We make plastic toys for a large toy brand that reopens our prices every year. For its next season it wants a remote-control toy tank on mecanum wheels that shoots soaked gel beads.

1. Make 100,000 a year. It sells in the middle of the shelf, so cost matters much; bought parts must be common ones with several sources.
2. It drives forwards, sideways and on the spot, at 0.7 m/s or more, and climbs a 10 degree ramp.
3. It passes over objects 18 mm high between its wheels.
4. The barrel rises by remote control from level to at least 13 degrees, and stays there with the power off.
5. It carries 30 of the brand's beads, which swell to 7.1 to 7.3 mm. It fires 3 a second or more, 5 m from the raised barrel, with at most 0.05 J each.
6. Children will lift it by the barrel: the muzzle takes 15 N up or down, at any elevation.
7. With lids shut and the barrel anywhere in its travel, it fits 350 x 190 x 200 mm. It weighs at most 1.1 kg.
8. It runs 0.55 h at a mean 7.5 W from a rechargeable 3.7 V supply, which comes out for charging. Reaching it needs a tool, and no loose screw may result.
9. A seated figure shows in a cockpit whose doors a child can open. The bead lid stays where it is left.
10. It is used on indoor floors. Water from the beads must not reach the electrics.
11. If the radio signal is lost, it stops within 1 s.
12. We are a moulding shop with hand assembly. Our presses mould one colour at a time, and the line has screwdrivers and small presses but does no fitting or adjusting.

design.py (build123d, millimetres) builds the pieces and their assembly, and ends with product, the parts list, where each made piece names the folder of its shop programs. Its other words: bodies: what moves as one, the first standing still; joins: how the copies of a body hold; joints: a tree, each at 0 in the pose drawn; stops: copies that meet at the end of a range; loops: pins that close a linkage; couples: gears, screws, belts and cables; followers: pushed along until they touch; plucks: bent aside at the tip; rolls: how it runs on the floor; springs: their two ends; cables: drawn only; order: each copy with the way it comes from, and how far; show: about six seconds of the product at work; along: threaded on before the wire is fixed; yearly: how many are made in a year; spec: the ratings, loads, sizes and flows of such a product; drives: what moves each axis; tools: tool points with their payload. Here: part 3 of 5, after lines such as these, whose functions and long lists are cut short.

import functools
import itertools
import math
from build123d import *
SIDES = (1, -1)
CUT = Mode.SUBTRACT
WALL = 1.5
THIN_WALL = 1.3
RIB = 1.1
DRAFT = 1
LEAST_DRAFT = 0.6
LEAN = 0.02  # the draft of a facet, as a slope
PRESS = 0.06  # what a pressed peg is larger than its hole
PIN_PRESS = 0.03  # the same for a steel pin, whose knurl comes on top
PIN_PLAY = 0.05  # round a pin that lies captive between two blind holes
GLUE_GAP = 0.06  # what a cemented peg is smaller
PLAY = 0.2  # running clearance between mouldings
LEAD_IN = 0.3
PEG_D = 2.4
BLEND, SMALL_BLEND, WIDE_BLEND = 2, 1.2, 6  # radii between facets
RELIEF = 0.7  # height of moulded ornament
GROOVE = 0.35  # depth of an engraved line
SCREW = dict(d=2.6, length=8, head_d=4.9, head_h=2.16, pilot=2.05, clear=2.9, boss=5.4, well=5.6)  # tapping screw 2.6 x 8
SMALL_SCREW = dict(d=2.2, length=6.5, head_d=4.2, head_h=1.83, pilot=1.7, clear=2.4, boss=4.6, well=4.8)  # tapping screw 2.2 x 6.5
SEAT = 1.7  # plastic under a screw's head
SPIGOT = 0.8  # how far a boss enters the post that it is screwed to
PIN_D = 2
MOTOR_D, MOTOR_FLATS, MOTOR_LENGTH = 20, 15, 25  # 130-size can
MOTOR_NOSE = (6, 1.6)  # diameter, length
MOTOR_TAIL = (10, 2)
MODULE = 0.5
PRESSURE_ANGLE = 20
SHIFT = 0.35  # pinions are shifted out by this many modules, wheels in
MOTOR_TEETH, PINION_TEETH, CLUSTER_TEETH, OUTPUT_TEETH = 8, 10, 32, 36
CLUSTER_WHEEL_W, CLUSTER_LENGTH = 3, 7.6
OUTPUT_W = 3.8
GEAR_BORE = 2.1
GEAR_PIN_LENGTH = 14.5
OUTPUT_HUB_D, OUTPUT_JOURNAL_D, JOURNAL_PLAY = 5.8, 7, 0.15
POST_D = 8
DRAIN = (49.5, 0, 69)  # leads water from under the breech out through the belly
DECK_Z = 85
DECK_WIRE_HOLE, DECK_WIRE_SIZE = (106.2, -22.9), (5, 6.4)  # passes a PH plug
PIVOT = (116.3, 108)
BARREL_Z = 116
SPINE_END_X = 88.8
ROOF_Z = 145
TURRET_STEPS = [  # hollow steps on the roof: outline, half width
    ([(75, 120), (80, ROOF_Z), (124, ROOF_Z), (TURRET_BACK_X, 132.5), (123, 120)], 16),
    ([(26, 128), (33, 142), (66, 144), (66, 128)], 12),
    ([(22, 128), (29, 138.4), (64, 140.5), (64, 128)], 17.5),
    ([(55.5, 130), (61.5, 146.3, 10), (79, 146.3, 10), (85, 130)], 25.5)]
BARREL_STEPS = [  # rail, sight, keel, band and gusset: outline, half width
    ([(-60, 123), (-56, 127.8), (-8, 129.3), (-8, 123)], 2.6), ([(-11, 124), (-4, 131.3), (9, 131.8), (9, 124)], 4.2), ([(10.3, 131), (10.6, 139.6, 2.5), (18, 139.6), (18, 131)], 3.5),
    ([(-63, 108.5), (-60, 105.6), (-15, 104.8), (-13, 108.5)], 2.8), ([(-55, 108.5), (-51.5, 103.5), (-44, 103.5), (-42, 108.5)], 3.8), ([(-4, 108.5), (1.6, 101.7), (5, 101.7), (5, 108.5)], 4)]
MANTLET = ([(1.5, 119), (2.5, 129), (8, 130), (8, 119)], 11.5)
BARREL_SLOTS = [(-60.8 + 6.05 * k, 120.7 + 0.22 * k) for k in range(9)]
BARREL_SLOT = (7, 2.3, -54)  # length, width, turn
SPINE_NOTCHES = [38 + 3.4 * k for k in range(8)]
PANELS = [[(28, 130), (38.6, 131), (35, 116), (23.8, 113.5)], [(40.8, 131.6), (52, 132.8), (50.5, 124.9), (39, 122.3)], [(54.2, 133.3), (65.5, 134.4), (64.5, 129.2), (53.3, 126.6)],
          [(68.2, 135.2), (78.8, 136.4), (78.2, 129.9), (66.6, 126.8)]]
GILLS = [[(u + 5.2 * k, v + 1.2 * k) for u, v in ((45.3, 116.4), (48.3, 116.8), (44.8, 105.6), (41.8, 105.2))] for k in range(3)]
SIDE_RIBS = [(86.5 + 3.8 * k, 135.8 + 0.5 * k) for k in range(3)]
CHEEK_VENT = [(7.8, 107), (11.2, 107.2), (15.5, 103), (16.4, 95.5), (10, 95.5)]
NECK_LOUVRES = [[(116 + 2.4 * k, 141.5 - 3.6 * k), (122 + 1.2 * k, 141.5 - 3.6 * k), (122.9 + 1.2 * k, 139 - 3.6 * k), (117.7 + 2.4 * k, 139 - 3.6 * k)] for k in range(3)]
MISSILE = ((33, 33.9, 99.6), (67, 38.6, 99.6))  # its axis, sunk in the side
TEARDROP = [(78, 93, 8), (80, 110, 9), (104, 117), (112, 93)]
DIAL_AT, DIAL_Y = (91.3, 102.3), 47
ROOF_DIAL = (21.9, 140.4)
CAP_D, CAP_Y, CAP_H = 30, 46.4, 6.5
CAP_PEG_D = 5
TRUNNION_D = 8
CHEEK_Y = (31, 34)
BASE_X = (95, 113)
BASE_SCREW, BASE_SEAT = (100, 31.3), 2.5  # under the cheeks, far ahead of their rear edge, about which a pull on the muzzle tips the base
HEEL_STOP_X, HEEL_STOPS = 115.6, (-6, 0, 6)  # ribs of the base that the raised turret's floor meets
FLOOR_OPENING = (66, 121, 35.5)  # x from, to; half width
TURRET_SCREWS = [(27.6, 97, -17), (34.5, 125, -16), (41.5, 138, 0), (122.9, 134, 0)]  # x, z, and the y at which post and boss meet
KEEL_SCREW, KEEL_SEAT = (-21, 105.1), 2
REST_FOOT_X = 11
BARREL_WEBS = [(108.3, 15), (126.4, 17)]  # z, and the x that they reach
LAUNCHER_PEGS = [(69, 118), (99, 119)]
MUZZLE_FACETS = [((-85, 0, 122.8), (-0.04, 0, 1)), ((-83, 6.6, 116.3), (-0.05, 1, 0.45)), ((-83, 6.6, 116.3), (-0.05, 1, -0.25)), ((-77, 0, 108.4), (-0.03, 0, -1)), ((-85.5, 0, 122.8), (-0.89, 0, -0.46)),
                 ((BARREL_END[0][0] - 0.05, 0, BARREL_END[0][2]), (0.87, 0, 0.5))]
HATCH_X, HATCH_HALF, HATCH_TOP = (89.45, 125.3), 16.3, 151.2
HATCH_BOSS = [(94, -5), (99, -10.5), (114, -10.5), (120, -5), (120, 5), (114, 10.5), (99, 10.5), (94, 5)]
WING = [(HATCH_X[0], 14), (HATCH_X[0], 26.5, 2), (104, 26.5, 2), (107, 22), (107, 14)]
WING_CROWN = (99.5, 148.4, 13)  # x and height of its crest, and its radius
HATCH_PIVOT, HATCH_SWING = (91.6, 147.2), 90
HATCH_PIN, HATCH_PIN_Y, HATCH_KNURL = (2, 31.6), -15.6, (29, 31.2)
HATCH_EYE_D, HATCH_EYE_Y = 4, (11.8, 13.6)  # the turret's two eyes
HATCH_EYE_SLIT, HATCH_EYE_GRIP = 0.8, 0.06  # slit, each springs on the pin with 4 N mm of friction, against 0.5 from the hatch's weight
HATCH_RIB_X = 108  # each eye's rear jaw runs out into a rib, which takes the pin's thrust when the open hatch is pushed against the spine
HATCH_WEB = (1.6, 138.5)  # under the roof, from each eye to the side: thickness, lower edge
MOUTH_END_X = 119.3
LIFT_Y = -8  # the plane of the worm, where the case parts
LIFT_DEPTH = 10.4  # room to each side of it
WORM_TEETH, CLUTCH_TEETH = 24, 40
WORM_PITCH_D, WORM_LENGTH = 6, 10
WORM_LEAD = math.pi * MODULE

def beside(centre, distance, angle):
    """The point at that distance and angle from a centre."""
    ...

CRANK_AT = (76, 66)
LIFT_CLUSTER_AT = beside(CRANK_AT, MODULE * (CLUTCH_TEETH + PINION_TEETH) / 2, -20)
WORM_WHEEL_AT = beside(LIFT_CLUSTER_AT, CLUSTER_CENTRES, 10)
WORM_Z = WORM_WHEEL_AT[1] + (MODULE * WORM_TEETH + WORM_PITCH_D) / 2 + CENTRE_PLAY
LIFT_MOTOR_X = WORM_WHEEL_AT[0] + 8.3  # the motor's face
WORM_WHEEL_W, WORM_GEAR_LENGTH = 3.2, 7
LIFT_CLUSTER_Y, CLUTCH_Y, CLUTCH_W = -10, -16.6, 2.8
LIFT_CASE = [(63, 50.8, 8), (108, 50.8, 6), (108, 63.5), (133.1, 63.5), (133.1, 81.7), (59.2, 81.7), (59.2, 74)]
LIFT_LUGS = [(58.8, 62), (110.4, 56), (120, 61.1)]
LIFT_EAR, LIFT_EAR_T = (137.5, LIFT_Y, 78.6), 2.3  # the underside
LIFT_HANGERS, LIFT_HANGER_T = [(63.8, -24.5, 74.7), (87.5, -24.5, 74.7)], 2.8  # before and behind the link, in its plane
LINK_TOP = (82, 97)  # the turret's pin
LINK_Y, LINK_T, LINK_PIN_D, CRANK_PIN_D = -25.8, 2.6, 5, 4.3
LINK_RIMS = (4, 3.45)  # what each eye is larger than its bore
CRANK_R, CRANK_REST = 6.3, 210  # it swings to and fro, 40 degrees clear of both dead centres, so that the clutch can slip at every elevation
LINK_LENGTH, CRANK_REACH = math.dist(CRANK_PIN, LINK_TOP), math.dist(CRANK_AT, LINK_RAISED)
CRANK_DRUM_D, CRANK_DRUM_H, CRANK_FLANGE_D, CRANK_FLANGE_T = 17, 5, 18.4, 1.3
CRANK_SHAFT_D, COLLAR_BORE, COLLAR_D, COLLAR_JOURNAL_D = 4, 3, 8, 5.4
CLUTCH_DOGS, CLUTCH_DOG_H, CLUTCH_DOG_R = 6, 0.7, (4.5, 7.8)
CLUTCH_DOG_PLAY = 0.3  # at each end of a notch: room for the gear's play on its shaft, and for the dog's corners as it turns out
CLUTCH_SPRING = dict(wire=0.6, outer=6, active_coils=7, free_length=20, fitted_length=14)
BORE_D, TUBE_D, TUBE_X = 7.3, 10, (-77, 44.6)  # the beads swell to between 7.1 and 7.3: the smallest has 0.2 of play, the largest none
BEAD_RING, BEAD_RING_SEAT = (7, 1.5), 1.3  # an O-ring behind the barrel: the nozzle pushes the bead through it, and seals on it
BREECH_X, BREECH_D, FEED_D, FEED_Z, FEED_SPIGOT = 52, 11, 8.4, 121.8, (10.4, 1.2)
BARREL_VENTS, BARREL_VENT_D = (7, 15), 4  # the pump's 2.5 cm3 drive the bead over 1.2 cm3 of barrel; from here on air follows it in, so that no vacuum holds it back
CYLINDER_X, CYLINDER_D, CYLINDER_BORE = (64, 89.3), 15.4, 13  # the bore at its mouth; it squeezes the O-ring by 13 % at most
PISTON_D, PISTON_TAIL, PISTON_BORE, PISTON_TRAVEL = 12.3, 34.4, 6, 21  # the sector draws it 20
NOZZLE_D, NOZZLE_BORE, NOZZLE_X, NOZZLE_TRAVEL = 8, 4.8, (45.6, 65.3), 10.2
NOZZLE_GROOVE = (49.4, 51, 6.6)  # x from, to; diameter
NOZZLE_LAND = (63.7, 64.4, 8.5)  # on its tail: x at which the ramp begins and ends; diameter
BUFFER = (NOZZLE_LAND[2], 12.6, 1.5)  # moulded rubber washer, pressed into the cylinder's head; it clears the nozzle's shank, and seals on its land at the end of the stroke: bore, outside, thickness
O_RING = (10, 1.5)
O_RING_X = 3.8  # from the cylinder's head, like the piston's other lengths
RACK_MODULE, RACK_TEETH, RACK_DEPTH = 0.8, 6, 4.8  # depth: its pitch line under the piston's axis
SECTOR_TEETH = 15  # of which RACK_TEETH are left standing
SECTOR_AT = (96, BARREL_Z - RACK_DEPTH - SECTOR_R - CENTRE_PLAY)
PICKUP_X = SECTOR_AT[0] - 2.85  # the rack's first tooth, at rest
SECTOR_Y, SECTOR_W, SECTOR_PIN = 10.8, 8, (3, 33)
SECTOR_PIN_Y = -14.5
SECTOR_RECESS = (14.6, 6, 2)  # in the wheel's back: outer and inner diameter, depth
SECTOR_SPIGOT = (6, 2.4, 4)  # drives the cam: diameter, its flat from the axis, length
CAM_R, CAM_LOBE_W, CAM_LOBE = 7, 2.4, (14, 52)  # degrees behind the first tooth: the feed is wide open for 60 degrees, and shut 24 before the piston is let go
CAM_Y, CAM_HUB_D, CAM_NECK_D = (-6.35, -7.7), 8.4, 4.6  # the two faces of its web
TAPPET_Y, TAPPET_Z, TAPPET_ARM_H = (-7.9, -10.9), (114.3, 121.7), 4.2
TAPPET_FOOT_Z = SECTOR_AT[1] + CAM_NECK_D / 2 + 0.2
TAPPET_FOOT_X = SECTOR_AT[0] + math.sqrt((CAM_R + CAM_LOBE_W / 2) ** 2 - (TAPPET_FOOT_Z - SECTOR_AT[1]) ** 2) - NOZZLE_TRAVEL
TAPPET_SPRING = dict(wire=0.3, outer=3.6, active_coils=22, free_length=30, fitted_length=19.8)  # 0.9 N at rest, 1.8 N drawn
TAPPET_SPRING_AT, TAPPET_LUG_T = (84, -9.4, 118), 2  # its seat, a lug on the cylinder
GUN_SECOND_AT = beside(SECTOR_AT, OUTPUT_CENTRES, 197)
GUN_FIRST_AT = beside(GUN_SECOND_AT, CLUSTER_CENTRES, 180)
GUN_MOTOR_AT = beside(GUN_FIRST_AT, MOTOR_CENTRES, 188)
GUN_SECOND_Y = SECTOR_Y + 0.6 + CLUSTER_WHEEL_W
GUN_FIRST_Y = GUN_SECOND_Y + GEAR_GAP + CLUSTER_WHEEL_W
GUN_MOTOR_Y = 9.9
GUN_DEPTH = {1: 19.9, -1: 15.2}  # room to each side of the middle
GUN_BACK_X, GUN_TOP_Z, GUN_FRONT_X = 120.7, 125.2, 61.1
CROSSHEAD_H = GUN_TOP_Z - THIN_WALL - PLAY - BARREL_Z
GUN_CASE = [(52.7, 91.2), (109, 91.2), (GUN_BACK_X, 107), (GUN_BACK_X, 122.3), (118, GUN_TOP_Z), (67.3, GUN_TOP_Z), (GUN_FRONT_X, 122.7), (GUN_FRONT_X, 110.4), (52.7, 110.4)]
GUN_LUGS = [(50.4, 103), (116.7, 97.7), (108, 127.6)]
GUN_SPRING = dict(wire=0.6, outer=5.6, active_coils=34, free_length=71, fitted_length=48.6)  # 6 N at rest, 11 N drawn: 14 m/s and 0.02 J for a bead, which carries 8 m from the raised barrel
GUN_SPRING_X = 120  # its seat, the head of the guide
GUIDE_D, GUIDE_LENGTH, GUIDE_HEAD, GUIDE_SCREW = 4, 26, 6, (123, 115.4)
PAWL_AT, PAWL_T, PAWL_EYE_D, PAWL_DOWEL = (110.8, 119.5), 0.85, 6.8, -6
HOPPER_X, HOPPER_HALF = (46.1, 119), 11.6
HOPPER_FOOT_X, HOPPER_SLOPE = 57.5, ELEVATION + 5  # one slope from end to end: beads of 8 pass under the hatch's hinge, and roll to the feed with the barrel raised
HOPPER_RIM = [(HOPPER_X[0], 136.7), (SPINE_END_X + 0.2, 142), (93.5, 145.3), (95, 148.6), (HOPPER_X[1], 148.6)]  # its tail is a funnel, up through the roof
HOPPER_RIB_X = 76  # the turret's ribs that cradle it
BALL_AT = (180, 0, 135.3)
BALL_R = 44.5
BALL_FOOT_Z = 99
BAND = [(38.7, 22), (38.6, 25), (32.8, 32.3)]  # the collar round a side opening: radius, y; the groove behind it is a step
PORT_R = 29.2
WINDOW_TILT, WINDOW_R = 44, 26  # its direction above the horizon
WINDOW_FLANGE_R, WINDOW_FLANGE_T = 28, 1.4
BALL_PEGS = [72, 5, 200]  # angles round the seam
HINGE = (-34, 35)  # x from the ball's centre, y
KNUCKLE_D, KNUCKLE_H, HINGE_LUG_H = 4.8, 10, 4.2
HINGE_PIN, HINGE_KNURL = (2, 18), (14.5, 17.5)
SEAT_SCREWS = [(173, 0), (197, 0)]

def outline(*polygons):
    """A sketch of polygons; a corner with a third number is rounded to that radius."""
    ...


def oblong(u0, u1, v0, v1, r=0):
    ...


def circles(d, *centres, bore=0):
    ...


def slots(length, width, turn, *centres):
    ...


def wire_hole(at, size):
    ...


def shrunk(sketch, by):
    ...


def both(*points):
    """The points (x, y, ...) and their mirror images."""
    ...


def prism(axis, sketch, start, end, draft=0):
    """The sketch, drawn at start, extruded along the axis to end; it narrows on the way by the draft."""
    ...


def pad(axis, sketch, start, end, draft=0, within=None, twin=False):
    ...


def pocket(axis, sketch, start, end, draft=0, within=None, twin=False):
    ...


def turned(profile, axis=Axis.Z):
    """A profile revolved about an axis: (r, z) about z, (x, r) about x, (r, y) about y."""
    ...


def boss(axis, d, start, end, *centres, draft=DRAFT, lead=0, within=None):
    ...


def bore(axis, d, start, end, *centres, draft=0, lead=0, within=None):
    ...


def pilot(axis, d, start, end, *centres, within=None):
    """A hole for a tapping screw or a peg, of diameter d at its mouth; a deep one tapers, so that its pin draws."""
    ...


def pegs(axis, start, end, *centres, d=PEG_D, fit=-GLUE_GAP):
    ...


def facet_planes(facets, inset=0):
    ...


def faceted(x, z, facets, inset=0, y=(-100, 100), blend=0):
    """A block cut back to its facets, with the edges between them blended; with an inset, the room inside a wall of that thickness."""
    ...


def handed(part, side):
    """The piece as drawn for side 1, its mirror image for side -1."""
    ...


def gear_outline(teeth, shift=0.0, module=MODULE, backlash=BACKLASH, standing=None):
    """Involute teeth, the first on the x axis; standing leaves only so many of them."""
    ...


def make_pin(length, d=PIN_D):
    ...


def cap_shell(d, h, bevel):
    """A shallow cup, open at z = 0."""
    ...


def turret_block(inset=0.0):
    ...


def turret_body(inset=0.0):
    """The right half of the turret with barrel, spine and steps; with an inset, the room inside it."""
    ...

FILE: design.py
@functools.cache
def turret_half():
    """What the two halves share, drawn on the right."""
    proud, room = turret_block(-RELIEF), turret_body(THIN_WALL)
    with BuildPart() as half:
        add(turret_body())
        for corners, width in BARREL_STEPS + [MANTLET]:
            pad("y", outline(corners), 0, width, 2)

        # Ornament on the side
        pad("y", outline(*([(x, z, 1) for x, z in panel] for panel in PANELS), *GILLS), 20, 60, within=proud)
        pad("y", slots(8, 1.8, -55, *SIDE_RIBS), 30, 60, within=proud)
        pad("y", outline(CHEEK_VENT), 10, 60, DRAFT, within=turret_block(-1))
        pocket("y", slots(4.6, 0.7, 0, *((12.6 - 0.25 * k, 97 + 1.5 * k) for k in range(5))), 60, 10, within=turret_block(-2) - turret_block(-0.6))
        pad("y", outline(TEARDROP), 38, 60, 12, within=turret_block(-1.9))
        start, end = map(Vector, MISSILE)
        with Locations(Plane(start, z_dir=end - start)):
            length = (end - start).length
            add(turned([(0, -1), (5.4, 0), (5, 7), (4.6, 7.3), (5, 7.8), (3.9, length * 0.7), (2, length), (0, length)]))
        boss("y", 11, 40, DIAL_Y - 0.8, DIAL_AT, draft=4, lead=0.5)
        boss("y", 8.6, 40, DIAL_Y, DIAL_AT, draft=0)
        pocket("y", slots(8, 0.9, 35, DIAL_AT), DIAL_Y, DIAL_Y - 0.5)
        boss("y", 6, 5, 10, ROOF_DIAL, draft=3, lead=0.5)
        pocket("y", slots(4.6, 0.9, 35, ROOF_DIAL), 10, 9.5)
        boss("y", CAP_D - 7.5, 38, CAP_Y, PIVOT, draft=DRAFT)
        pocket("y", outline(*NECK_LOUVRES), TURRET_STEPS[0][1], TURRET_STEPS[0][1] - GROOVE)
        pocket("y", outline(*([(x, 145.75 + 0.04 * (x - 19.5) - 0.8), (x + 1.4, 145.75 + 0.04 * (x - 19.5) - 0.8), (x + 1.4, 150), (x, 150)] for x in SPINE_NOTCHES)), 7, 0, LEAST_DRAFT)

        # The room inside, and the openings
        add(room, mode=CUT)
        bore("y", 7, 39, DIAL_Y - 2.2, DIAL_AT, draft=DRAFT)
        pocket("y", slots(*BARREL_SLOT, *BARREL_SLOTS), 20, 0)
        bore("x", TUBE_D + 0.1, -80, -60, (0, BARREL_Z))
        x0, x1, width = FLOOR_OPENING
        pocket("z", outline([(x0, -1), (x1, -1), (x1 - 1, width), (x0 + 1, width)]), 85, 92)
        x0, x1, width = SPINE_END_X, MOUTH_END_X, HATCH_EYE_Y[0]
        pocket("z", outline([(x0 - 0.05, -1), (x1 + 0.15, -1), (x1, width), (x0 + 0.1, width)]), ROOF_Z - 3, ROOF_Z + 0.5)
        pocket("y", oblong(x0 - 3, x0 + 1, ROOF_Z - 3, ROOF_Z + 0.5), -1, 6, LEAST_DRAFT)  # the beads pass under the spine's end
        pocket("z", outline([(DRAIN[0] - 1.6, -1), (DRAIN[0] + 1.6, -1), (DRAIN[0] + 1.5, 2), (DRAIN[0] - 1.5, 2)]), 85, 92)

        # The hatch's eye with its rib and web, webs behind the barrel's root, ribs that cradle and close the hopper, and the foot on which the lowered turret meets the deck
        (x, z), r = HATCH_PIVOT, HATCH_EYE_D / 2
        pad("y", outline([(x - r, ROOF_Z - 0.5), (x - r, z + r, r), (x + HATCH_EYE_D, z + r), (HATCH_RIB_X, ROOF_Z + 1), (HATCH_RIB_X, ROOF_Z - 0.5)]), *HATCH_EYE_Y)
        pad("y", oblong(x - r, x - r + HATCH_WEB[0], HATCH_WEB[1], ROOF_Z), 40, HATCH_EYE_Y[0], LEAST_DRAFT, within=turret_body(THIN_WALL / 2))
        bore("y", HATCH_PIN[0] - HATCH_EYE_GRIP, HATCH_EYE_Y[1], HATCH_EYE_Y[0], HATCH_PIVOT, lead=0.2)
        pocket("y", oblong(x - HATCH_EYE_SLIT / 2, x + HATCH_EYE_SLIT / 2, z, z + HATCH_EYE_D), *HATCH_EYE_Y)
        for z, reach in BARREL_WEBS:
            pad("y", oblong(-2, reach, z - 0.8, z + 0.8), 40, 0.5, LEAST_DRAFT, within=turret_block(THIN_WALL / 2))
        x, floor = HOPPER_RIB_X, FEED_Z + (HOPPER_RIB_X - HOPPER_FOOT_X) * math.tan(math.radians(HOPPER_SLOPE)) - 0.4
        with BuildPart(mode=Mode.PRIVATE) as rib:
            pad("y", oblong(x - 0.9, x + 0.9, floor - 2, 150), 46, HOPPER_HALF - RIB, LEAST_DRAFT, within=turret_body(THIN_WALL / 2))
            pocket("y", oblong(x - 2, x + 2, floor, hopper_rim_z(x) + 0.2), 0, HOPPER_HALF + 0.1)
        add(rib.part)
        x = HOPPER_X[0] + 1.4
        pad("y", oblong(x - 0.7, x + 0.7, hopper_rim_z(x) + 0.2, 150), 17, 0.1, LEAST_DRAFT, within=turret_body(THIN_WALL / 2))
        pad("y", outline([(REST_FOOT_X - 1.2, 90), (REST_FOOT_X - 0.9, DECK_Z + 0.15), (REST_FOOT_X + 0.9, DECK_Z + 0.15), (REST_FOOT_X + 1.2, 90)]), 0, 9, LEAST_DRAFT)

        # Trunnion on its web, with the cap's socket in it
        pad("y", oblong(PIVOT[0] - 0.8, PIVOT[0] + 0.8, 90.2, 150), 50, FLOOR_OPENING[2] + 0.1, LEAST_DRAFT, within=turret_body(THIN_WALL / 2))
        boss("y", TRUNNION_D + 3, CAP_Y - 1, CHEEK_Y[1] + PLAY, PIVOT)
        boss("y", TRUNNION_D, CHEEK_Y[1] + PLAY, CHEEK_Y[0], PIVOT, draft=0.75, lead=LEAD_IN)
        bore("y", CAP_PEG_D, CAP_Y, CAP_Y - 3, PIVOT, lead=LEAD_IN)
        bore("y", CAP_PEG_D - 0.4, CHEEK_Y[0], CAP_Y - 3, PIVOT, draft=LEAST_DRAFT)
    return half.part


def launcher_posts(side):
    """Sockets for the pegs on the launcher's case."""
    face = GUN_DEPTH[side] + THIN_WALL + 0.05
    boss("y", PEG_D + 2.2, 50, face, *LAUNCHER_PEGS, within=turret_body(THIN_WALL / 2))
    pilot("y", PEG_D + 0.2, face, face + 24, *LAUNCHER_PEGS, within=turret_body(THIN_WALL))


def make_right_turret_half():
    """Takes the heads of the screws, in deep wells."""
    with BuildPart() as half:
        add(turret_half())
        launcher_posts(1)
        for x, z, y in TURRET_SCREWS:
            with BuildPart(mode=Mode.PRIVATE) as reach:
                add(turret_body(THIN_WALL / 2))
                pad("y", circles(2 * POST_D, (x, z)), 0, -30)
            boss("y", POST_D - 0.5, 40, y - SPIGOT, (x, z), draft=0.75, within=reach.part)
            bore("y", SCREW["well"] - 0.3, 50, y + SEAT, (x, z), draft=0.75)
            bore("y", SCREW["boss"] + PLAY, y - SPIGOT, y, (x, z))
            bore("y", SCREW["clear"], y, y + SEAT, (x, z))
        bore("y", SMALL_SCREW["head_d"] + 0.25, 6, KEEL_SEAT, KEEL_SCREW, draft=DRAFT)
        boss("y", SMALL_SCREW["boss"] + 0.6, 0, KEEL_SEAT, KEEL_SCREW)
        bore("y", SMALL_SCREW["clear"], 0, 5, KEEL_SCREW)
    return half.part


def make_left_turret_half():
    """Carries the screws' bosses and the pin of the lift's link."""
    skin, room = turret_body(THIN_WALL / 2), turret_body(THIN_WALL)
    with BuildPart() as half:
        add(turret_half())
        launcher_posts(-1)
        for x, z, y in TURRET_SCREWS:
            if not y:
                bore("y", POST_D, 0, SPIGOT + 0.1, (x, z))
            boss("y", SCREW["boss"], 40, -y, (x, z), lead=LEAD_IN, within=skin)
            pilot("y", SCREW["pilot"], -y, 18 - y, (x, z), within=room)
        x, z, _ = TURRET_SCREWS[2]
        pad("y", oblong(x - 2.5, x + 2.5, z + 1.5, z + 9), 20, SPIGOT + 0.3, DRAFT, within=skin)  # ties the boss under the spine to the roof
        boss("y", SMALL_SCREW["boss"], 0, 6, KEEL_SCREW)
        x, z = KEEL_SCREW
        pad("y", oblong(x - 2.2, x + 2.2, z, z + 3), 0, 6, DRAFT)  # blends it into the barrel
        bore("y", SMALL_SCREW["pilot"], 0, 5, KEEL_SCREW)
        pin_end = -LINK_Y - LINK_T - PLAY
        boss("y", LINK_PIN_D + 2, 42, -LINK_Y + 0.1, LINK_TOP, within=skin)
        pad("y", oblong(LINK_TOP[0] - 0.85, LINK_TOP[0] + 0.85, 90.2, 150), 48, -LINK_Y + 0.4, LEAST_DRAFT, within=skin)  # spreads the pin's load over the side
        boss("y", LINK_PIN_D, -LINK_Y + 0.1, pin_end, LINK_TOP, draft=0, lead=0.2)
        pilot("y", SMALL_SCREW["pilot"], pin_end, pin_end + 13, LINK_TOP)
    return handed(half.part, -1)


def make_pivot_cap():
    with BuildPart() as cap:
        add(cap_shell(CAP_D, CAP_H, 3.6))
        boss("z", CAP_PEG_D + 1.6, CAP_H - 1, 0)
        pegs("z", 0, -2.8, (0, 0), d=CAP_PEG_D)
        bore("z", 2.6, -2.8, CAP_H - 2.2, draft=LEAST_DRAFT)
        pocket("z", slots(21, 2.2, 76, (0, 0)), CAP_H, CAP_H - 0.7)
    return cap.part


def make_muzzle_cap():
    with BuildPart() as cap:
        add(faceted((-95, -55), (100, 130), MUZZLE_FACETS[:-2], y=(-12, 12), blend=SMALL_BLEND))
        for end in facet_planes(MUZZLE_FACETS[-2:]):
            split(bisect_by=end, keep=Keep.BOTTOM)
        bore("x", BORE_D + 0.8, -95, TUBE_X[0], (0, BARREL_Z), draft=DRAFT)
        bore("x", TUBE_D + 0.1, -60, TUBE_X[0] + 3, (0, BARREL_Z), draft=DRAFT)
        bore("x", TUBE_D + GLUE_GAP, TUBE_X[0] + 3, TUBE_X[0], (0, BARREL_Z))
    return cap.part


def make_turret_base():
    """Two cheeks on a channel that is screwed to the deck."""
    x, z = PIVOT
    cheek = outline([(BASE_X[0], DECK_Z), (BASE_X[1], DECK_Z), (BASE_X[1] + 0.5, 93), (x + 7, z - 4), (x + 6.5, z + 7, 6), (x - 7, z + 7, 5), (BASE_X[0] + 0.5, 96)])
    with BuildPart() as base:
        pad("z", oblong(*BASE_X, -CHEEK_Y[1], CHEEK_Y[1]), DECK_Z, DECK_Z + WALL)
        pad("z", oblong(90, 130, CHEEK_Y[0] - 0.2, CHEEK_Y[1]), DECK_Z, 120, LEAST_DRAFT, within=prism("y", cheek, -50, 50), twin=True)
        for rim in (BASE_X[0] + 0.1, BASE_X[1] - 1.3):
            pad("z", oblong(rim, rim + 1.2, -CHEEK_Y[0] - 1, CHEEK_Y[0] + 1), DECK_Z, DECK_Z + 4.4, LEAST_DRAFT)
        for y in HEEL_STOPS:
            pad("z", oblong(BASE_X[1] - 0.7, HEEL_STOP_X, y - 1, y + 1), DECK_Z, DECK_Z + 4.3, LEAST_DRAFT)
        boss("z", SCREW["boss"], DECK_Z, DECK_Z + 8.5, *both(BASE_SCREW))
        pilot("z", SCREW["pilot"], DECK_Z, DECK_Z + 7.5, *both(BASE_SCREW))
        pocket("z", shrunk(wire_hole(DECK_WIRE_HOLE, DECK_WIRE_SIZE), -THIN_WALL - 0.15), DECK_Z, DECK_Z + WALL)
        bore("y", TRUNNION_D + PLAY + 0.05, -50, 50, PIVOT)
    return base.part


def hatch_body(inset=0.0):
    x0, x1 = HATCH_X
    facets = [((0, 0, HATCH_TOP), (0, 0, 1)), ((0, HATCH_HALF, ROOF_Z), (0, 1, 0.04)), ((0, HATCH_HALF - 0.2, 148.8), (0, 1, 0.9)), ((x1, 0, ROOF_Z), (1, 0, 0.04)),
              ((x1 - 0.1, 0, 148.8), (1, 0, 0.6)), ((x0, 0, 148), (-1, 0, 1))]
    return faceted((x0 + 0.7 * inset, 130), (ROOF_Z + 0.05 - bool(inset), 160), facets, inset, y=(-20, 20))


def make_hatch():
    """One moulding with its two barrel-shaped wings. It lifts at the rear and lies back against the spine; the pin, gripped by the turret's slit eyes, keeps it open or shut."""
    (x, z), low = HATCH_PIVOT, ROOF_Z + 0.05
    crest_x, crest_z, r = WING_CROWN
    crown = (crest_x, crest_z - r)
    wing = circles(2 * r, crown) + oblong(HATCH_X[0], crest_x, low, low + 1.1)
    heel = oblong(x - 5, x, low - 1, z) - circles(2 * (z - low), HATCH_PIVOT)
    with BuildPart() as hatch:
        add(hatch_body())
        pad("z", outline(WING), low, 150, 3, within=prism("y", wing, -30, 30), twin=True)
        pad("z", outline(HATCH_BOSS), HATCH_TOP, HATCH_TOP + 2.4, 35)
        pocket("z", shrunk(outline(HATCH_BOSS), 3), HATCH_TOP + 2.4, HATCH_TOP + 1.4, 30)
        pad("z", slots(6.5, 1.1, 90, *((103.5 + 2.4 * k, 0) for k in range(3))), HATCH_TOP + 1.4, HATCH_TOP + 2)
        boss("z", 1.6, HATCH_TOP + 1.4, HATCH_TOP + 1.8, (113.5, 0))
        add(hatch_body(THIN_WALL), mode=CUT)
        pocket("z", shrunk(outline(HATCH_BOSS), 2.2), HATCH_TOP - THIN_WALL, HATCH_TOP + 0.1, 20)
        pocket("z", oblong(crest_x - 6, crest_x + 5.5, HATCH_HALF + 1, 25, 1), low, crest_z, 3, within=prism("y", circles(2 * (r - THIN_WALL), crown), -30, 30), twin=True)
        pad("z", oblong(x - 1.5, x + 2.4, HATCH_EYE_Y[1] + 0.1, HATCH_HALF - 0.6), 150, low, LEAST_DRAFT, within=hatch_body(), twin=True)  # cheeks for the pin
        pocket("z", oblong(x - 3, x + 2.4, HATCH_EYE_Y[0] - PLAY, HATCH_EYE_Y[1] + PLAY), low, z + HATCH_EYE_D / 2 + 0.3, LEAST_DRAFT, twin=True)
        pocket("y", heel, -30, 30)
        bore("y", HATCH_PIN[0] - PIN_PRESS, 30, HATCH_PIN_Y, HATCH_PIVOT)
    return hatch.part


def make_hatch_pin():
    return make_pin(HATCH_PIN[1], HATCH_PIN[0])


# ---------------------------------------------------------------- lift


def case_half(corners, depth, lugs, side, pilots):
    """A gear case's half that parts at y = 0 and lies toward side; its lugs take the screws' threads, or their heads."""
    pad("y", outline(corners), 0, side * (depth + THIN_WALL), LEAST_DRAFT)
    boss("y", SMALL_SCREW["boss"] + 0.8, 0, side * (6 if pilots else SEAT), *lugs)
    pocket("y", shrunk(outline(corners), THIN_WALL), 0, side * depth, LEAST_DRAFT)
    bore("y", SMALL_SCREW["pilot" if pilots else "clear"], 0, side * (6 if pilots else SEAT), *lugs, lead=LEAD_IN * pilots)


def lift_pin_y(at):
    """Where the gear pin at that place begins, from the case's parting."""
    return {LIFT_CLUSTER_AT: -12, WORM_WHEEL_AT: -9}[at]


def lift_case(side):
    """y = 0 is the parting plane. The left half has the crank's bearing, the right half the collar's."""
    wall, face = side * LIFT_DEPTH, side * (LIFT_DEPTH + THIN_WALL)
    tail_x = LIFT_MOTOR_X + MOTOR_LENGTH
    gears = {LIFT_CLUSTER_AT: (LIFT_CLUSTER_Y - LIFT_Y, CLUSTER_LENGTH), WORM_WHEEL_AT: (WORM_WHEEL_W / 2, WORM_GEAR_LENGTH)}
    with BuildPart() as case:
        case_half(LIFT_CASE, LIFT_DEPTH, LIFT_LUGS, side, side < 0)
        pad("y", oblong(LIFT_MOTOR_X - 1.65, LIFT_MOTOR_X, WORM_Z - 7.5, LIFT_CASE[4][1] - 1), wall, 0, LEAST_DRAFT)  # bulkhead at the motor's face
        bore("x", MOTOR_NOSE[0] + 0.1, LIFT_MOTOR_X - 2, LIFT_MOTOR_X + 1, (0, WORM_Z))
        bore("x", MOTOR_TAIL[0] + 0.1, tail_x - 1, tail_x + 3, (0, WORM_Z))
        pocket("y", oblong(tail_x - 4.5, tail_x - 0.3, WORM_Z - 12, WORM_Z - 6), 0, side * 6, LEAST_DRAFT)  # the motor's tabs stand here
        for at, (back, length) in gears.items():
            end = back + 0.1 if side > 0 else back - length - 0.1
            floor = lift_pin_y(at) + (GEAR_PIN_LENGTH + 0.1 if side > 0 else -0.1)
            boss("y", 3.9, wall, end, at)
            if abs(floor) > LIFT_DEPTH:
                boss("y", 4.4, face, floor + side * 1.1, at, draft=0)
            bore("y", PIN_D + PIN_PLAY, end, floor, at, lead=0.2)
        if side < 0:
            boss("y", CRANK_DRUM_D + 3.4, face, face - 2.8, CRANK_AT)
            bore("y", CRANK_DRUM_D + 0.1, wall, face - 2.8, CRANK_AT, draft=0.5, lead=LEAD_IN)
        else:
            bore("y", COLLAR_JOURNAL_D + JOURNAL_PLAY, wall, face, CRANK_AT, lead=LEAD_IN)
        x, _, z = LIFT_EAR  # split with the case, for a screw into the deck
        pad("y", oblong(LIFT_CASE[3][0] - 1, x + 4, z, z + LIFT_EAR_T), 0, side * 2.9)
        bore("z", SCREW["clear"], z - 1, z + 4, (x, 0))
        for x, y, z in LIFT_HANGERS if side < 0 else ():  # forked channels that take the link's thrust straight into the deck
            screw, top, slot = y - LIFT_Y, LIFT_CASE[4][1] - 0.2, SCREW["clear"] / 2
            pad("y", oblong(x - 4.3, x + 4.3, z, top) - oblong(x - 3, x + 3, z + LIFT_HANGER_T, top + 1), face + 0.1, screw - 3.2, LEAST_DRAFT)
            pocket("z", outline([(x - slot - 0.1, screw - 4), (x + slot + 0.1, screw - 4), (x + slot, screw), (x - slot, screw)]) + circles(2 * slot, (x, screw)), z - 1, z + LIFT_HANGER_T + 0.5)
    return case.part


def make_right_lift_case():
    return lift_case(1)


def make_left_lift_case():
    return lift_case(-1)


def make_worm():
    """One right-handed start; its lead angle of 4.8 degrees holds the turret."""
    pitch_r, slope = WORM_PITCH_D / 2, math.tan(math.radians(PRESSURE_ANGLE))
    half_gap = WORM_LEAD / 4
    section = [(pitch_r + rise, way * (half_gap + rise * slope)) for rise, way in ((-1.25 * MODULE, -1), (1.1 * MODULE, -1), (1.1 * MODULE, 1), (-1.25 * MODULE, 1))]
    with BuildPart() as groove:
        with BuildLine():
            Helix(WORM_LEAD, WORM_LEAD, pitch_r)
        with BuildSketch(Plane.XZ):
            add(outline(section))
        sweep(is_frenet=True)
    with BuildPart() as worm:
        Cylinder(pitch_r + MODULE, WORM_LENGTH, rotation=(0, 0, 90), align=(Align.CENTER, Align.CENTER, Align.MIN))
        for k in range(-1, math.ceil(WORM_LENGTH / WORM_LEAD) + 1):
            with Locations((0, 0, k * WORM_LEAD)):
                add(groove.part, mode=CUT)
        bore("z", PIN_D - PIN_PRESS, 0, WORM_LENGTH, lead=0.2)
    return worm.part


def make_worm_gear():
    with BuildPart() as gear:
        extrude(gear_outline(WORM_TEETH), amount=WORM_WHEEL_W)
        pad("z", gear_outline(PINION_TEETH, SHIFT), WORM_WHEEL_W, WORM_GEAR_LENGTH)
        bore("z", GEAR_BORE, 0, WORM_GEAR_LENGTH, lead=LEAD_IN)
    return gear.part


def clutch_dogs(play=0.0):
    """Radial teeth with flanks of 45 degrees on z = 0: they ride out when the barrel is forced. With play at both ends, their notches."""
    with BuildPart() as dogs:
        with PolarLocations(0, CLUTCH_DOGS):
            pad("x", outline([(-CLUTCH_DOG_H - 0.7, -0.1), (CLUTCH_DOG_H + 0.7, -0.1), (0.6, CLUTCH_DOG_H), (-0.6, CLUTCH_DOG_H)]), CLUTCH_DOG_R[0] - play, CLUTCH_DOG_R[1] + play)
    return dogs.part


def make_clutch_gear():
    with BuildPart() as gear:
        extrude(gear_outline(CLUTCH_TEETH, -SHIFT), amount=CLUTCH_W)
        add(clutch_dogs(CLUTCH_DOG_PLAY), mode=CUT)
        bore("z", CRANK_SHAFT_D + 0.15, 0, CLUTCH_W, lead=LEAD_IN)
    return gear.part


def make_crank():
    """z = 0 is the face that the clutch gear presses on; the pin points the other way."""
    shoulder = CLUTCH_W + CLUTCH_SPRING["fitted_length"]
    face = -CRANK_FLANGE_T - CRANK_DRUM_H
    with BuildPart() as crank:
        boss("z", CRANK_FLANGE_D, 0, -CRANK_FLANGE_T, draft=0)
        boss("z", CRANK_DRUM_D - 0.1, -CRANK_FLANGE_T, face, draft=0.5, lead=LEAD_IN)
        bore("z", CRANK_DRUM_D - 3.2, face, -2, draft=DRAFT)
        boss("z", CRANK_PIN_D - 0.2, -2, face - LINK_T - 2.2, (CRANK_R, 0), draft=0.5, lead=0.4)
        add(clutch_dogs())
        boss("z", CRANK_SHAFT_D - 0.3, 0, shoulder, draft=0.5)
        pegs("z", shoulder, shoulder + 3, (0, 0), d=COLLAR_BORE, fit=PRESS)
    return crank.part


def make_clutch_collar():
    """Pressed on the crank's end, it backs the spring and runs in the case, whose wall keeps it from creeping off."""
    flange = LIFT_Y + LIFT_DEPTH - 0.2 - (CLUTCH_Y + CLUTCH_W + CLUTCH_SPRING["fitted_length"])
    with BuildPart() as collar:
        boss("z", COLLAR_D, 0, flange, draft=0)
        boss("z", COLLAR_JOURNAL_D, flange, flange + 2, draft=0, lead=LEAD_IN)
        bore("z", COLLAR_BORE, 0, flange + 2, lead=0.2)
    return collar.part


def make_lift_link():
    eyes = {(0, 0): (CRANK_PIN_D, LINK_RIMS[0]), (LINK_LENGTH, 0): (LINK_PIN_D + 0.15, LINK_RIMS[1])}
    with BuildPart() as link:
        with BuildSketch():
            for at, (d, rim) in eyes.items():
                add(circles(d + rim, at))
            add(oblong(0, LINK_LENGTH, -2.2, 2.2))
        extrude(amount=LINK_T)
        for at, (d, _) in eyes.items():
            bore("z", d, 0, LINK_T, at, lead=LEAD_IN)
    return link.part


def coil_spring(spring):
    with BuildPart() as coil:
        extrude(circles(spring["outer"], bore=spring["outer"] - 2 * spring["wire"]), amount=spring["fitted_length"])
    return coil.part


def make_clutch_spring():
    return coil_spring(CLUTCH_SPRING)


def make_gear_pin():
    return make_pin(GEAR_PIN_LENGTH)


# ---------------------------------------------------------------- launcher


def guide_head(grown=0.0):
    """The head of the spring's guide seen from the side, cut back to the turret's sloping back; grown, the case round it."""
    half, x, end = GUIDE_HEAD / 2 + grown, GUN_SPRING_X - grown / 3, GUIDE_SCREW[0] + 2.3 + grown / 3
    return outline([(x, BARREL_Z - half), (end, BARREL_Z - half), (end, BARREL_Z - 0.4), (end - 0.7 * (half + 0.4), BARREL_Z + half), (x, BARREL_Z + half)])

def launcher_case(side):
    depth = GUN_DEPTH[side]
    wall, face = side * depth, side * (depth + THIN_WALL)
    top, mouth = GUN_TOP_Z - 1, CYLINDER_X[1]
    mx, mz = GUN_MOTOR_AT
    with BuildPart() as case:
        case_half(GUN_CASE, depth, GUN_LUGS, side, side < 0)
        pad("y", oblong(mouth - 3.5, mouth + 1.6, 113.3 if side > 0 else 112.4, top), wall, 0, LEAST_DRAFT)  # saddle and stop for the cylinder's mouth
        pocket("y", oblong(mouth - 2, mouth + 0.1, 111, top - 1), 0, wall, 0.5)
        bore("x", CYLINDER_D + 0.1, mouth - 5, mouth + 0.05, (0, BARREL_Z))
        bore("x", PISTON_D + 0.6, mouth, mouth + 3, (0, BARREL_Z))
        bore("x", BREECH_D + 0.1, GUN_FRONT_X - 1, CYLINDER_X[0], (0, BARREL_Z))
        pocket("y", oblong(GUN_FRONT_X - 1, CYLINDER_X[0] + 3.6, BARREL_Z + 3, GUN_TOP_Z + 1), 0, side * 5.7, LEAST_DRAFT)  # the cylinder's head stands close under the hopper here
        way_in = GUIDE_HEAD / 2 + 0.15  # the spring and its guide go into the closed case from behind
        pad("y", guide_head(THIN_WALL + 0.15), 0, side * (way_in + SEAT), LEAST_DRAFT)
        pocket("y", oblong(GUN_BACK_X - 2, GUN_BACK_X + 8, BARREL_Z - way_in, BARREL_Z + way_in), 0, side * way_in, LEAST_DRAFT)
        boss("y", PEG_D, face, face + side * 2.8, *LAUNCHER_PEGS, draft=0, lead=LEAD_IN)
        sector_end = SECTOR_Y + 0.15 if side > 0 else TAPPET_Y[1] - 0.15
        boss("y", 5.6, wall, sector_end, SECTOR_AT)
        bore("y", SECTOR_PIN[0] + PIN_PLAY, sector_end, SECTOR_PIN_Y + (SECTOR_PIN[1] + 0.1 if side > 0 else -0.1), SECTOR_AT, lead=0.2)
        if side > 0:
            bore("y", SECTOR_PIN[0] + PIN_PLAY, sector_end, sector_end + 4.5, SECTOR_AT, draft=DRAFT)
            boss("y", 3.9, wall, GUN_SECOND_Y + 0.1, GUN_SECOND_AT)
            bore("y", PIN_D + PIN_PLAY, GUN_SECOND_Y, gun_pin_y(GUN_SECOND_AT) + GEAR_PIN_LENGTH + 0.1, GUN_SECOND_AT, lead=0.2)
            floor = gun_pin_y(GUN_FIRST_AT) + GEAR_PIN_LENGTH
            boss("y", 4.6, GUN_FIRST_Y + 0.1, wall, GUN_FIRST_AT, draft=0)
            boss("y", 4.6, face, floor + 1.1, GUN_FIRST_AT)
            bore("y", PIN_D - PIN_PRESS, GUN_FIRST_Y, floor, GUN_FIRST_AT, lead=0.2)  # this pin is pressed in; the motor's face keeps its gear on
            toward = math.degrees(math.atan2(GUN_FIRST_AT[1] - mz, GUN_FIRST_AT[0] - mx))
            cup = circles(MOTOR_NOSE[0] + 3.2, GUN_MOTOR_AT) - Pos(mx, mz) * Rot(0, 0, toward) * oblong(1.5, 6, -6, 6)
            pad("y", cup, wall, GUN_MOTOR_Y + 0.05, LEAST_DRAFT)  # wraps two thirds of the motor's nose, and is open toward the first gear
            bore("y", MOTOR_NOSE[0] - 0.1, GUN_MOTOR_Y + 0.05, wall + 0.4, GUN_MOTOR_AT, draft=0.55, lead=LEAD_IN)
            dowel = (PAWL_AT[0] + PAWL_DOWEL, PAWL_AT[1])
            boss("y", SMALL_SCREW["boss"], wall, SECTOR_Y, PAWL_AT)
            pilot("y", SMALL_SCREW["pilot"], SECTOR_Y, wall, PAWL_AT)
            boss("y", PEG_D + 0.6, wall, SECTOR_Y, dowel)
            pegs("y", SECTOR_Y, SECTOR_Y - 2.6, dowel)
            bore("y", SMALL_SCREW["clear"], way_in, way_in + SEAT, GUIDE_SCREW)
        else:
            end = GUN_SECOND_Y - CLUSTER_LENGTH - 0.1
            boss("y", 3.8, wall, end, GUN_SECOND_AT)
            bore("y", PIN_D + PIN_PLAY, end, gun_pin_y(GUN_SECOND_AT) - 0.1, GUN_SECOND_AT, lead=0.2)
            outer, (_, spring_y, spring_z) = TAPPET_Y[1] - PLAY, TAPPET_SPRING_AT  # guides for the tappet, and the rib that covers its spring
            pocket("y", oblong(GUN_FRONT_X - 1, CYLINDER_X[0], BARREL_Z - TAPPET_ARM_H / 2 - PLAY - 0.05, BARREL_Z + TAPPET_ARM_H / 2 + PLAY + 0.05), 0, outer, LEAST_DRAFT)
            pocket("y", oblong(mouth - 4, mouth + 2, TAPPET_Z[0] - PLAY - 0.05, TAPPET_Z[1] + PLAY + 0.05), 0, outer, LEAST_DRAFT)
            pad("y", oblong(GUN_FRONT_X + 1, mouth - 3, spring_z - 0.6, spring_z + 0.6), wall, spring_y - TAPPET_SPRING["outer"] / 2 - 0.15, LEAST_DRAFT)
            bore("y", MOTOR_TAIL[0] + 0.1, wall, face, GUN_MOTOR_AT, lead=LEAD_IN)
            for way in SIDES:  # windows for the motor's leads
                pocket("y", oblong(mx + way * 4.6 - 1.8, mx + way * 4.6 + 1.8, mz + 5.8, mz + 8.6), face, wall)
    return case.part


def gun_pin_y(at):
    return {GUN_FIRST_AT: GUN_MOTOR_Y + 0.2, GUN_SECOND_AT: 3.6}[at]


def make_right_launcher_case():
    return launcher_case(1)


def make_left_launcher_case():
    return launcher_case(-1)


def make_sector_gear():
    """Six coarse teeth draw the piston back; where they run out, it flies forward."""
    with BuildPart() as gear:
        extrude(gear_outline(OUTPUT_TEETH, -SHIFT), amount=OUTPUT_W)
        pad("z", gear_outline(SECTOR_TEETH, 0, RACK_MODULE, 0.1, RACK_TEETH), OUTPUT_W, OUTPUT_W + SECTOR_W)
        pocket("z", circles(SECTOR_RECESS[0], bore=SECTOR_RECESS[1]), 0, SECTOR_RECESS[2], 3)
        end = OUTPUT_W + SECTOR_W + SECTOR_SPIGOT[2]
        pad("z", sector_spigot(), OUTPUT_W + SECTOR_W, end)
        chamfer(gear.edges().group_by(Axis.Z)[-1], LEAD_IN)
        bore("z", SECTOR_PIN[0] + 0.1, 0, end, lead=LEAD_IN)
    return gear.part


def sector_spigot(tight=0.0):
    d, flat, _ = SECTOR_SPIGOT
    return circles(d - tight) & oblong(-d, flat - tight / 2, -d, d)


def make_tappet_cam():
    """Sits on the sector's spigot and shares its axes. Its lobe draws the tappet back, holds it while a bead drops, and slips under its foot."""
    foot, (low, high), top = OUTPUT_W + SECTOR_W, (SECTOR_Y - y for y in CAM_Y), SECTOR_Y - TAPPET_Y[1]
    with BuildSketch() as lobe:
        SlotArc(CenterArc((0, 0), CAM_R, CAM_LOBE[0], CAM_LOBE[1] - CAM_LOBE[0], mode=Mode.PRIVATE), CAM_LOBE_W)
    web = lobe.sketch + circles(CAM_HUB_D) + outline([(0, 0), *(beside((0, 0), CAM_R, angle) for angle in (CAM_LOBE[0] - 8, sum(CAM_LOBE) / 2, CAM_LOBE[1] + 8))])
    with BuildPart() as cam:
        pad("z", web, low, high)
        pad("z", lobe.sketch, high, top - PLAY)
        boss("z", CAM_NECK_D - 0.1, high, top, draft=0.75)
        boss("z", CAM_HUB_D - 0.15, low, foot, draft=0.75)
        pocket("z", sector_spigot(PRESS), foot, foot + SECTOR_SPIGOT[2] + 0.1)
        bore("z", SECTOR_PIN[0] + 0.1, foot, top)
    return cam.part


def make_tappet():
    """Slides along the cylinder: its finger lies in the nozzle's groove, its spring in its window, and its foot in the way of the cam."""
    (x0, x1, root), (low, high), half = NOZZLE_GROOVE, TAPPET_Z, TAPPET_ARM_H / 2
    (seat_x, _, spring_z), room = TAPPET_SPRING_AT, TAPPET_SPRING["outer"] / 2 + 0.1
    window = (seat_x - TAPPET_SPRING["fitted_length"], seat_x + TAPPET_LUG_T)
    front, back, heel = window[0] - 1.6, window[1] + 1.6, TAPPET_FOOT_X + 3
    plate = outline([(x0 + 0.1, BARREL_Z - half), (front + NOZZLE_TRAVEL + 1, BARREL_Z - half), (front + NOZZLE_TRAVEL + 2, low), (TAPPET_FOOT_X, low), (TAPPET_FOOT_X, TAPPET_FOOT_Z), (heel - 1, TAPPET_FOOT_Z),
                     (heel + 1, low), (heel + 1, spring_z, 1.5), (back + 3, spring_z), (back + 3, high, 1), (front, high), (front, BARREL_Z + half), (x0 + 0.1, BARREL_Z + half)])
    with BuildPart() as tappet:
        pad("y", plate, *TAPPET_Y)
        pocket("y", oblong(*window, spring_z - room, spring_z + room), *TAPPET_Y)
        pad("y", oblong(x0 + 0.1, x1 - 0.05, BARREL_Z - half, BARREL_Z + half), TAPPET_Y[0], -2.9, LEAST_DRAFT)
        bore("x", root + 0.15, x0 - 1, x1 + 1, (0, BARREL_Z))
    return tappet.part


def make_nozzle():
    """Pushes one bead past the feed and through the bead ring, shuts the feed, and leads the air behind the bead; the axis is x, through the origin."""
    (tip, tail), (x0, x1, root), r = NOZZLE_X, NOZZLE_GROOVE, NOZZLE_D / 2
    ramp, land, land_d = NOZZLE_LAND
    with BuildPart() as nozzle:
        add(turned([(tip, 0), (tip + 0.05, r - 0.25), (tip + 0.3, r), (x0 - 0.02, r), (x0, root / 2), (x1, root / 2), (x1 + 0.02, r),
                    (ramp, r), (land, land_d / 2), (tail - 0.35, land_d / 2), (tail - 0.05, land_d / 2 - 0.3), (tail, 0)], Axis.X))
        bore("x", NOZZLE_BORE, tail, tip, draft=0.5)
    return nozzle.part


def make_spring_guide():
    """Its rod runs inside the whole of the spring that the piston leaves bare; a screw through the case pins its head."""
    with BuildPart() as guide:
        for side in SIDES:
            pad("y", guide_head(), 0, side * GUIDE_HEAD / 2, LEAST_DRAFT)
        boss("x", GUIDE_D, GUN_SPRING_X + 0.5, GUN_SPRING_X - GUIDE_LENGTH, (0, BARREL_Z), draft=0, lead=0.8)
        bore("y", SMALL_SCREW["pilot"], GUIDE_HEAD / 2, -GUIDE_HEAD / 2, GUIDE_SCREW, lead=LEAD_IN)
    return guide.part


def make_tappet_spring():
    return coil_spring(TAPPET_SPRING)


def make_pawl():
    """A leaf whose tip trails in the teeth of the sector's wheel. A screw at the origin holds it and a dowel clocks it; x and y are the toy's x and z."""
    tip = (SECTOR_AT[0] + MODULE * (OUTPUT_TEETH / 2 + 1 - SHIFT) - 0.3 - PAWL_AT[0], SECTOR_AT[1] - PAWL_AT[1])
    with BuildPart() as pawl:
        with BuildSketch():
            Circle(PAWL_EYE_D / 2)
            add(slots(4.8 - PAWL_DOWEL, 4.8, 0, (PAWL_DOWEL / 2, 0)))
            add(outline([(-PAWL_T / 2, 0), (PAWL_T / 2, 0), (tip[0] + 1.4, tip[1] - 0.1), (tip[0], tip[1] - 0.1), (tip[0], tip[1] + 0.1), (tip[0] + 1.4 - PAWL_T + 0.15, tip[1] + 0.7)]))
        extrude(amount=3)
        bore("z", SMALL_SCREW["clear"], 0, SEAT, (0, 0))
        bore("z", SMALL_SCREW["well"] - 0.2, 3, SEAT, (0, 0))
        bore("z", PEG_D, 0, 3, (PAWL_DOWEL, 0), lead=LEAD_IN)
    return pawl.part


def make_cylinder():
    """Cylinder, breech and feed neck in one; the axis is x, through the origin. The tappet's finger passes through a slot in the breech's left side."""
    x0, x1 = CYLINDER_X
    socket, shoulder, top = TUBE_X[1] - 6, TUBE_X[1] + BEAD_RING_SEAT, FEED_Z - BARREL_Z
    (seat_x, _, spring_z), half = TAPPET_SPRING_AT, TAPPET_ARM_H / 2 + PLAY
    with BuildPart() as cylinder:
        add(turned([(socket, 0), (socket + 0.1, TUBE_D / 2 + 1.2), (shoulder + 0.6, TUBE_D / 2 + 1.2), (shoulder + 1.3, BREECH_D / 2), (x0 - 1.45, BREECH_D / 2), (x0 - 1.42, CYLINDER_D / 2 - 1),
                    (x0 - 0.4, CYLINDER_D / 2), (x1 - 0.05, CYLINDER_D / 2), (x1, 0)], Axis.X))
        boss("z", FEED_SPIGOT[0] + 2.2, half + 0.6, top, (BREECH_X, 0), draft=0)
        pocket("y", oblong(HOPPER_X[0] - 0.2, BREECH_X, top, top + 1), -TUBE_D, TUBE_D)  # the hopper stands here
        lug_z, lug_half = spring_z - BARREL_Z, TAPPET_SPRING["outer"] / 2
        pad("y", oblong(seat_x - 0.04, seat_x + TAPPET_LUG_T + 0.02, lug_z - lug_half + 0.1, lug_z + lug_half - 0.1), -6, TAPPET_Y[1], LEAST_DRAFT)
        bore("x", CYLINDER_BORE - 0.44, x1, x0, draft=0.5, lead=LEAD_IN)
        bore("x", NOZZLE_D + 0.15, x0, shoulder, lead=LEAD_IN)
        bore("x", TUBE_D + 0.1, socket, shoulder, lead=LEAD_IN)
        bore("z", FEED_D, top, 0, (BREECH_X, 0), draft=0.5)
        bore("z", FEED_SPIGOT[0] + GLUE_GAP, top, top - FEED_SPIGOT[1] - 0.1, (BREECH_X, 0))
        pocket("y", oblong(NOZZLE_GROOVE[0] - 0.3, NOZZLE_GROOVE[1] + NOZZLE_TRAVEL + 0.15, -half, half), -BREECH_D / 2, -2, LEAST_DRAFT)
    return cylinder.part


def make_piston():
    """x = 0 is the cylinder's head, and it lands on the buffer there. The rack lies underneath; the flat crosshead on the tail slides under the case's roof."""
    r, pitch, slope = PISTON_D / 2, math.pi * RACK_MODULE, math.tan(math.radians(PRESSURE_ANGLE))
    face, groove = BUFFER[2], (O_RING_X - 1.05, O_RING_X + 1.05)
    first, root, tip = PICKUP_X - CYLINDER_X[0], -RACK_DEPTH + 1.1 * RACK_MODULE, -RACK_DEPTH - RACK_MODULE
    teeth = [(first - k * pitch + way * (pitch / 4 - 0.03 + (z + RACK_DEPTH) * slope), z) for k in range(RACK_TEETH) for way, z in ((1, root), (1, tip), (-1, tip), (-1, root))]
    with BuildPart() as piston:
        add(turned([(face - 0.03, 0), (face + 0.03, r - 0.3), (face + 0.35, r), (groove[0], r), (groove[0] + 0.05, O_RING[0] / 2),
                    (groove[1] - 0.05, O_RING[0] / 2), (groove[1], r), (PISTON_TAIL - 0.8, r), (PISTON_TAIL - 0.08, r - 0.8), (PISTON_TAIL, 0)], Axis.X))
        for side in SIDES:
            pad("y", oblong(PISTON_TAIL - 7.2, PISTON_TAIL - 3.7, 0, CROSSHEAD_H), 0, side * 4, LEAST_DRAFT)
        pocket("y", outline([(PISTON_TAIL + 1, -r - 1), (PISTON_TAIL + 1, root), *teeth, (groove[1] + 1.4, root), (groove[1] + 0.9, -r - 1)]), -r, r)
        bore("x", PISTON_BORE - 0.2, PISTON_TAIL, GUN_SPRING_X - GUN_SPRING["fitted_length"] - CYLINDER_X[0], draft=0.5)
        bore("x", 4, PISTON_TAIL, face + WALL, draft=0.5)
    return piston.part


def make_launcher_spring():
    return coil_spring(GUN_SPRING)


def make_inner_barrel():
    """Captive between the cylinder's socket and the muzzle cap."""
    with BuildPart() as barrel:
        extrude(circles(TUBE_D, bore=BORE_D), amount=TUBE_X[1] - TUBE_X[0])
        bore("x", BARREL_VENT_D, -TUBE_D, TUBE_D, *((0, x - TUBE_X[0]) for x in BARREL_VENTS))
    return barrel.part


def hopper_body(inset=0.0):
    slope = math.radians(HOPPER_SLOPE)
    walls = [((0, HOPPER_HALF, 148), (0, 1, -0.011)), ((HOPPER_X[0], 0, 137), (-1, 0, -0.011)), ((HOPPER_X[1], 0, 148), (1, 0, -LEAN))]
    floors = [((0, 0, FEED_Z), (0, 0, -1)), ((0, 5.2, FEED_Z), (0, 0.8, -1)), ((HOPPER_FOOT_X, 0, FEED_Z), (math.sin(slope), 0, -math.cos(slope)))]
    return faceted((40, 130), (115, 150 + bool(inset)), walls + floors, inset, y=(-20, 20))


def hopper_rim_z(x):
    (x0, z0), (x1, z1) = HOPPER_RIM[:2]
    return z0 + (z1 - z0) * (x - x0) / (x1 - x0)


def above_hopper():
    return prism("y", outline([(30, hopper_rim_z(30)), *HOPPER_RIM[1:], (135, HOPPER_RIM[-1][1]), (135, 170), (30, 170)]), -40, 40)


def make_hopper():
    """Holds 30 beads. Its spigot is cemented into the feed neck, so that water leaves it only through the breech."""
    spout = (BREECH_X, 0)
    with BuildPart() as hopper:
        add(hopper_body())
        add([hopper_body(RIB), above_hopper()], mode=CUT)
        boss("z", FEED_SPIGOT[0], FEED_Z + 0.5, FEED_Z - FEED_SPIGOT[1], spout, draft=0, lead=0.2)
        bore("z", FEED_D, FEED_Z + RIB, FEED_Z - FEED_SPIGOT[1], spout, lead=0.15)
    return hopper.part


# ---------------------------------------------------------------- cockpit; the origin of its halves and window is the ball's centre


def ball_body(grown=0.0):
    """The sphere with its two collars, about y."""
    r, collar = BALL_R + grown, [(a + grown * 0.8, y + grown * 0.6) for a, y in BAND]
    foot = (math.sqrt(r ** 2 - collar[0][1] ** 2), collar[0][1])
    with BuildPart() as ball:
        with BuildSketch():
            with BuildLine():
                ThreePointArc((foot[0], -foot[1]), (r, 0), foot)
                Polyline(foot, *collar[1:], (0, collar[-1][1]), (0, -collar[-1][1]), *((a, -y) for a, y in reversed(collar[1:])), (foot[0], -foot[1]))
            make_face()
        revolve(axis=Axis.Y)
    return ball.part.rotate(Axis.Y, 90)


def window_frame():
    """Its z looks out through the window's middle."""
    return Rot(0, WINDOW_TILT - 90, 0)


def window_foot():
    """How far the window's lowest edge lies from the ball's centre, along its axis."""
    return math.sqrt((BALL_R - WALL - 0.1) ** 2 - WINDOW_FLANGE_R ** 2) - WINDOW_FLANGE_T / math.cos(math.asin(WINDOW_FLANGE_R / BALL_R))


def ball_peg_spots():
    return [beside((0, 0), BALL_R - 3.3, angle) for angle in BALL_PEGS]


@functools.cache
def cockpit_half():
    foot, rim = BALL_FOOT_Z - BALL_AT[2], BAND[-1][1]
    inner = BALL_R - WALL
    with BuildPart(mode=Mode.PRIVATE) as room:
        Sphere(inner, rotation=(90, 0, 0))
        split(bisect_by=Plane((0, 0, foot + WALL), z_dir=(0, -0.011, 1)), keep=Keep.TOP)
        split(bisect_by=Plane.XZ.offset(THIN_WALL - rim), keep=Keep.TOP)
    with BuildPart() as half:
        add(ball_body())
        split(bisect_by=Plane.XZ, keep=Keep.BOTTOM)
        split(bisect_by=Plane((0, 0, foot), z_dir=(0, -0.011, 1)), keep=Keep.TOP)
        for way in SIDES:  # hinge lugs
            z = way * (KNUCKLE_H / 2 + PLAY + HINGE_LUG_H / 2)
            pad("y", oblong(HINGE[0] - 2.8, HINGE[0] + 2.8, z - HINGE_LUG_H / 2 - 0.1, z + HINGE_LUG_H / 2 + 0.1), 24.5, HINGE[1] + 2.4, LEAST_DRAFT)
        pad("y", oblong(HINGE[0], HINGE[0] + 3, -KNUCKLE_H / 2 - 1, KNUCKLE_H / 2 + 1), rim - 2.5, rim)  # the stop for the door's heel
        add(room.part, mode=CUT)
        bore("y", 2 * PORT_R, rim + 1, rim - 3)
        bore("z", HINGE_PIN[0] - PIN_PRESS, -HINGE_PIN[1], HINGE_PIN[1], HINGE)
        ledge = window_foot() - 0.1
        with BuildPart(mode=Mode.PRIVATE) as ledges:  # the window's flange is trapped on these
            for way in SIDES:
                pad("y", oblong(*sorted((way * WINDOW_R, way * BALL_R)), ledge - 1.3, ledge + 0.2), 25, 0, LEAST_DRAFT)
            Sphere(inner + WALL / 2, rotation=(90, 0, 0), mode=Mode.INTERSECT)
        with Locations(window_frame()):
            bore("z", 2 * WINDOW_R, BALL_R + 1, ledge + 1)
            add(ledges.part)
        boss("y", 4.8, 20, 0, *ball_peg_spots(), within=Solid.make_sphere(inner + WALL / 2))
        bore("z", SCREW["boss"] + 0.4, foot - 1, foot + 3, *((x - BALL_AT[0], 0) for x, _ in SEAT_SCREWS))
    return half.part


def make_right_cockpit_half():
    with BuildPart() as half:
        add(cockpit_half())
        pegs("y", 0, -2.8, *ball_peg_spots())
    return half.part


def make_left_cockpit_half():
    with BuildPart() as half:
        add(cockpit_half())
        bore("y", PEG_D, 0, 5, *ball_peg_spots(), lead=LEAD_IN)
    return handed(half.part, -1)


def make_window():
    """A cap about z; its flange lies inside the shell."""
    outer, tucked, edge = BALL_R - 0.3, BALL_R - WALL - 0.1, WINDOW_R - 0.15

    def on(sphere, r):
        return (r, math.sqrt(sphere ** 2 - r ** 2))

    with BuildPart() as window:
        with BuildSketch(Plane.XZ):
            with BuildLine():
                RadiusArc((0, outer), on(outer, edge), outer)
                Line(on(outer, edge), on(tucked, edge))
                RadiusArc(on(tucked, edge), on(tucked, WINDOW_FLANGE_R), tucked)
                inside = TangentArc((0, outer - THIN_WALL), (WINDOW_FLANGE_R, window_foot()), tangent=(1, 0))
                Line(on(tucked, WINDOW_FLANGE_R), inside @ 1)
                Line(inside @ 0, (0, outer))
            make_face()
        revolve(axis=Axis.Z)
    return window.part
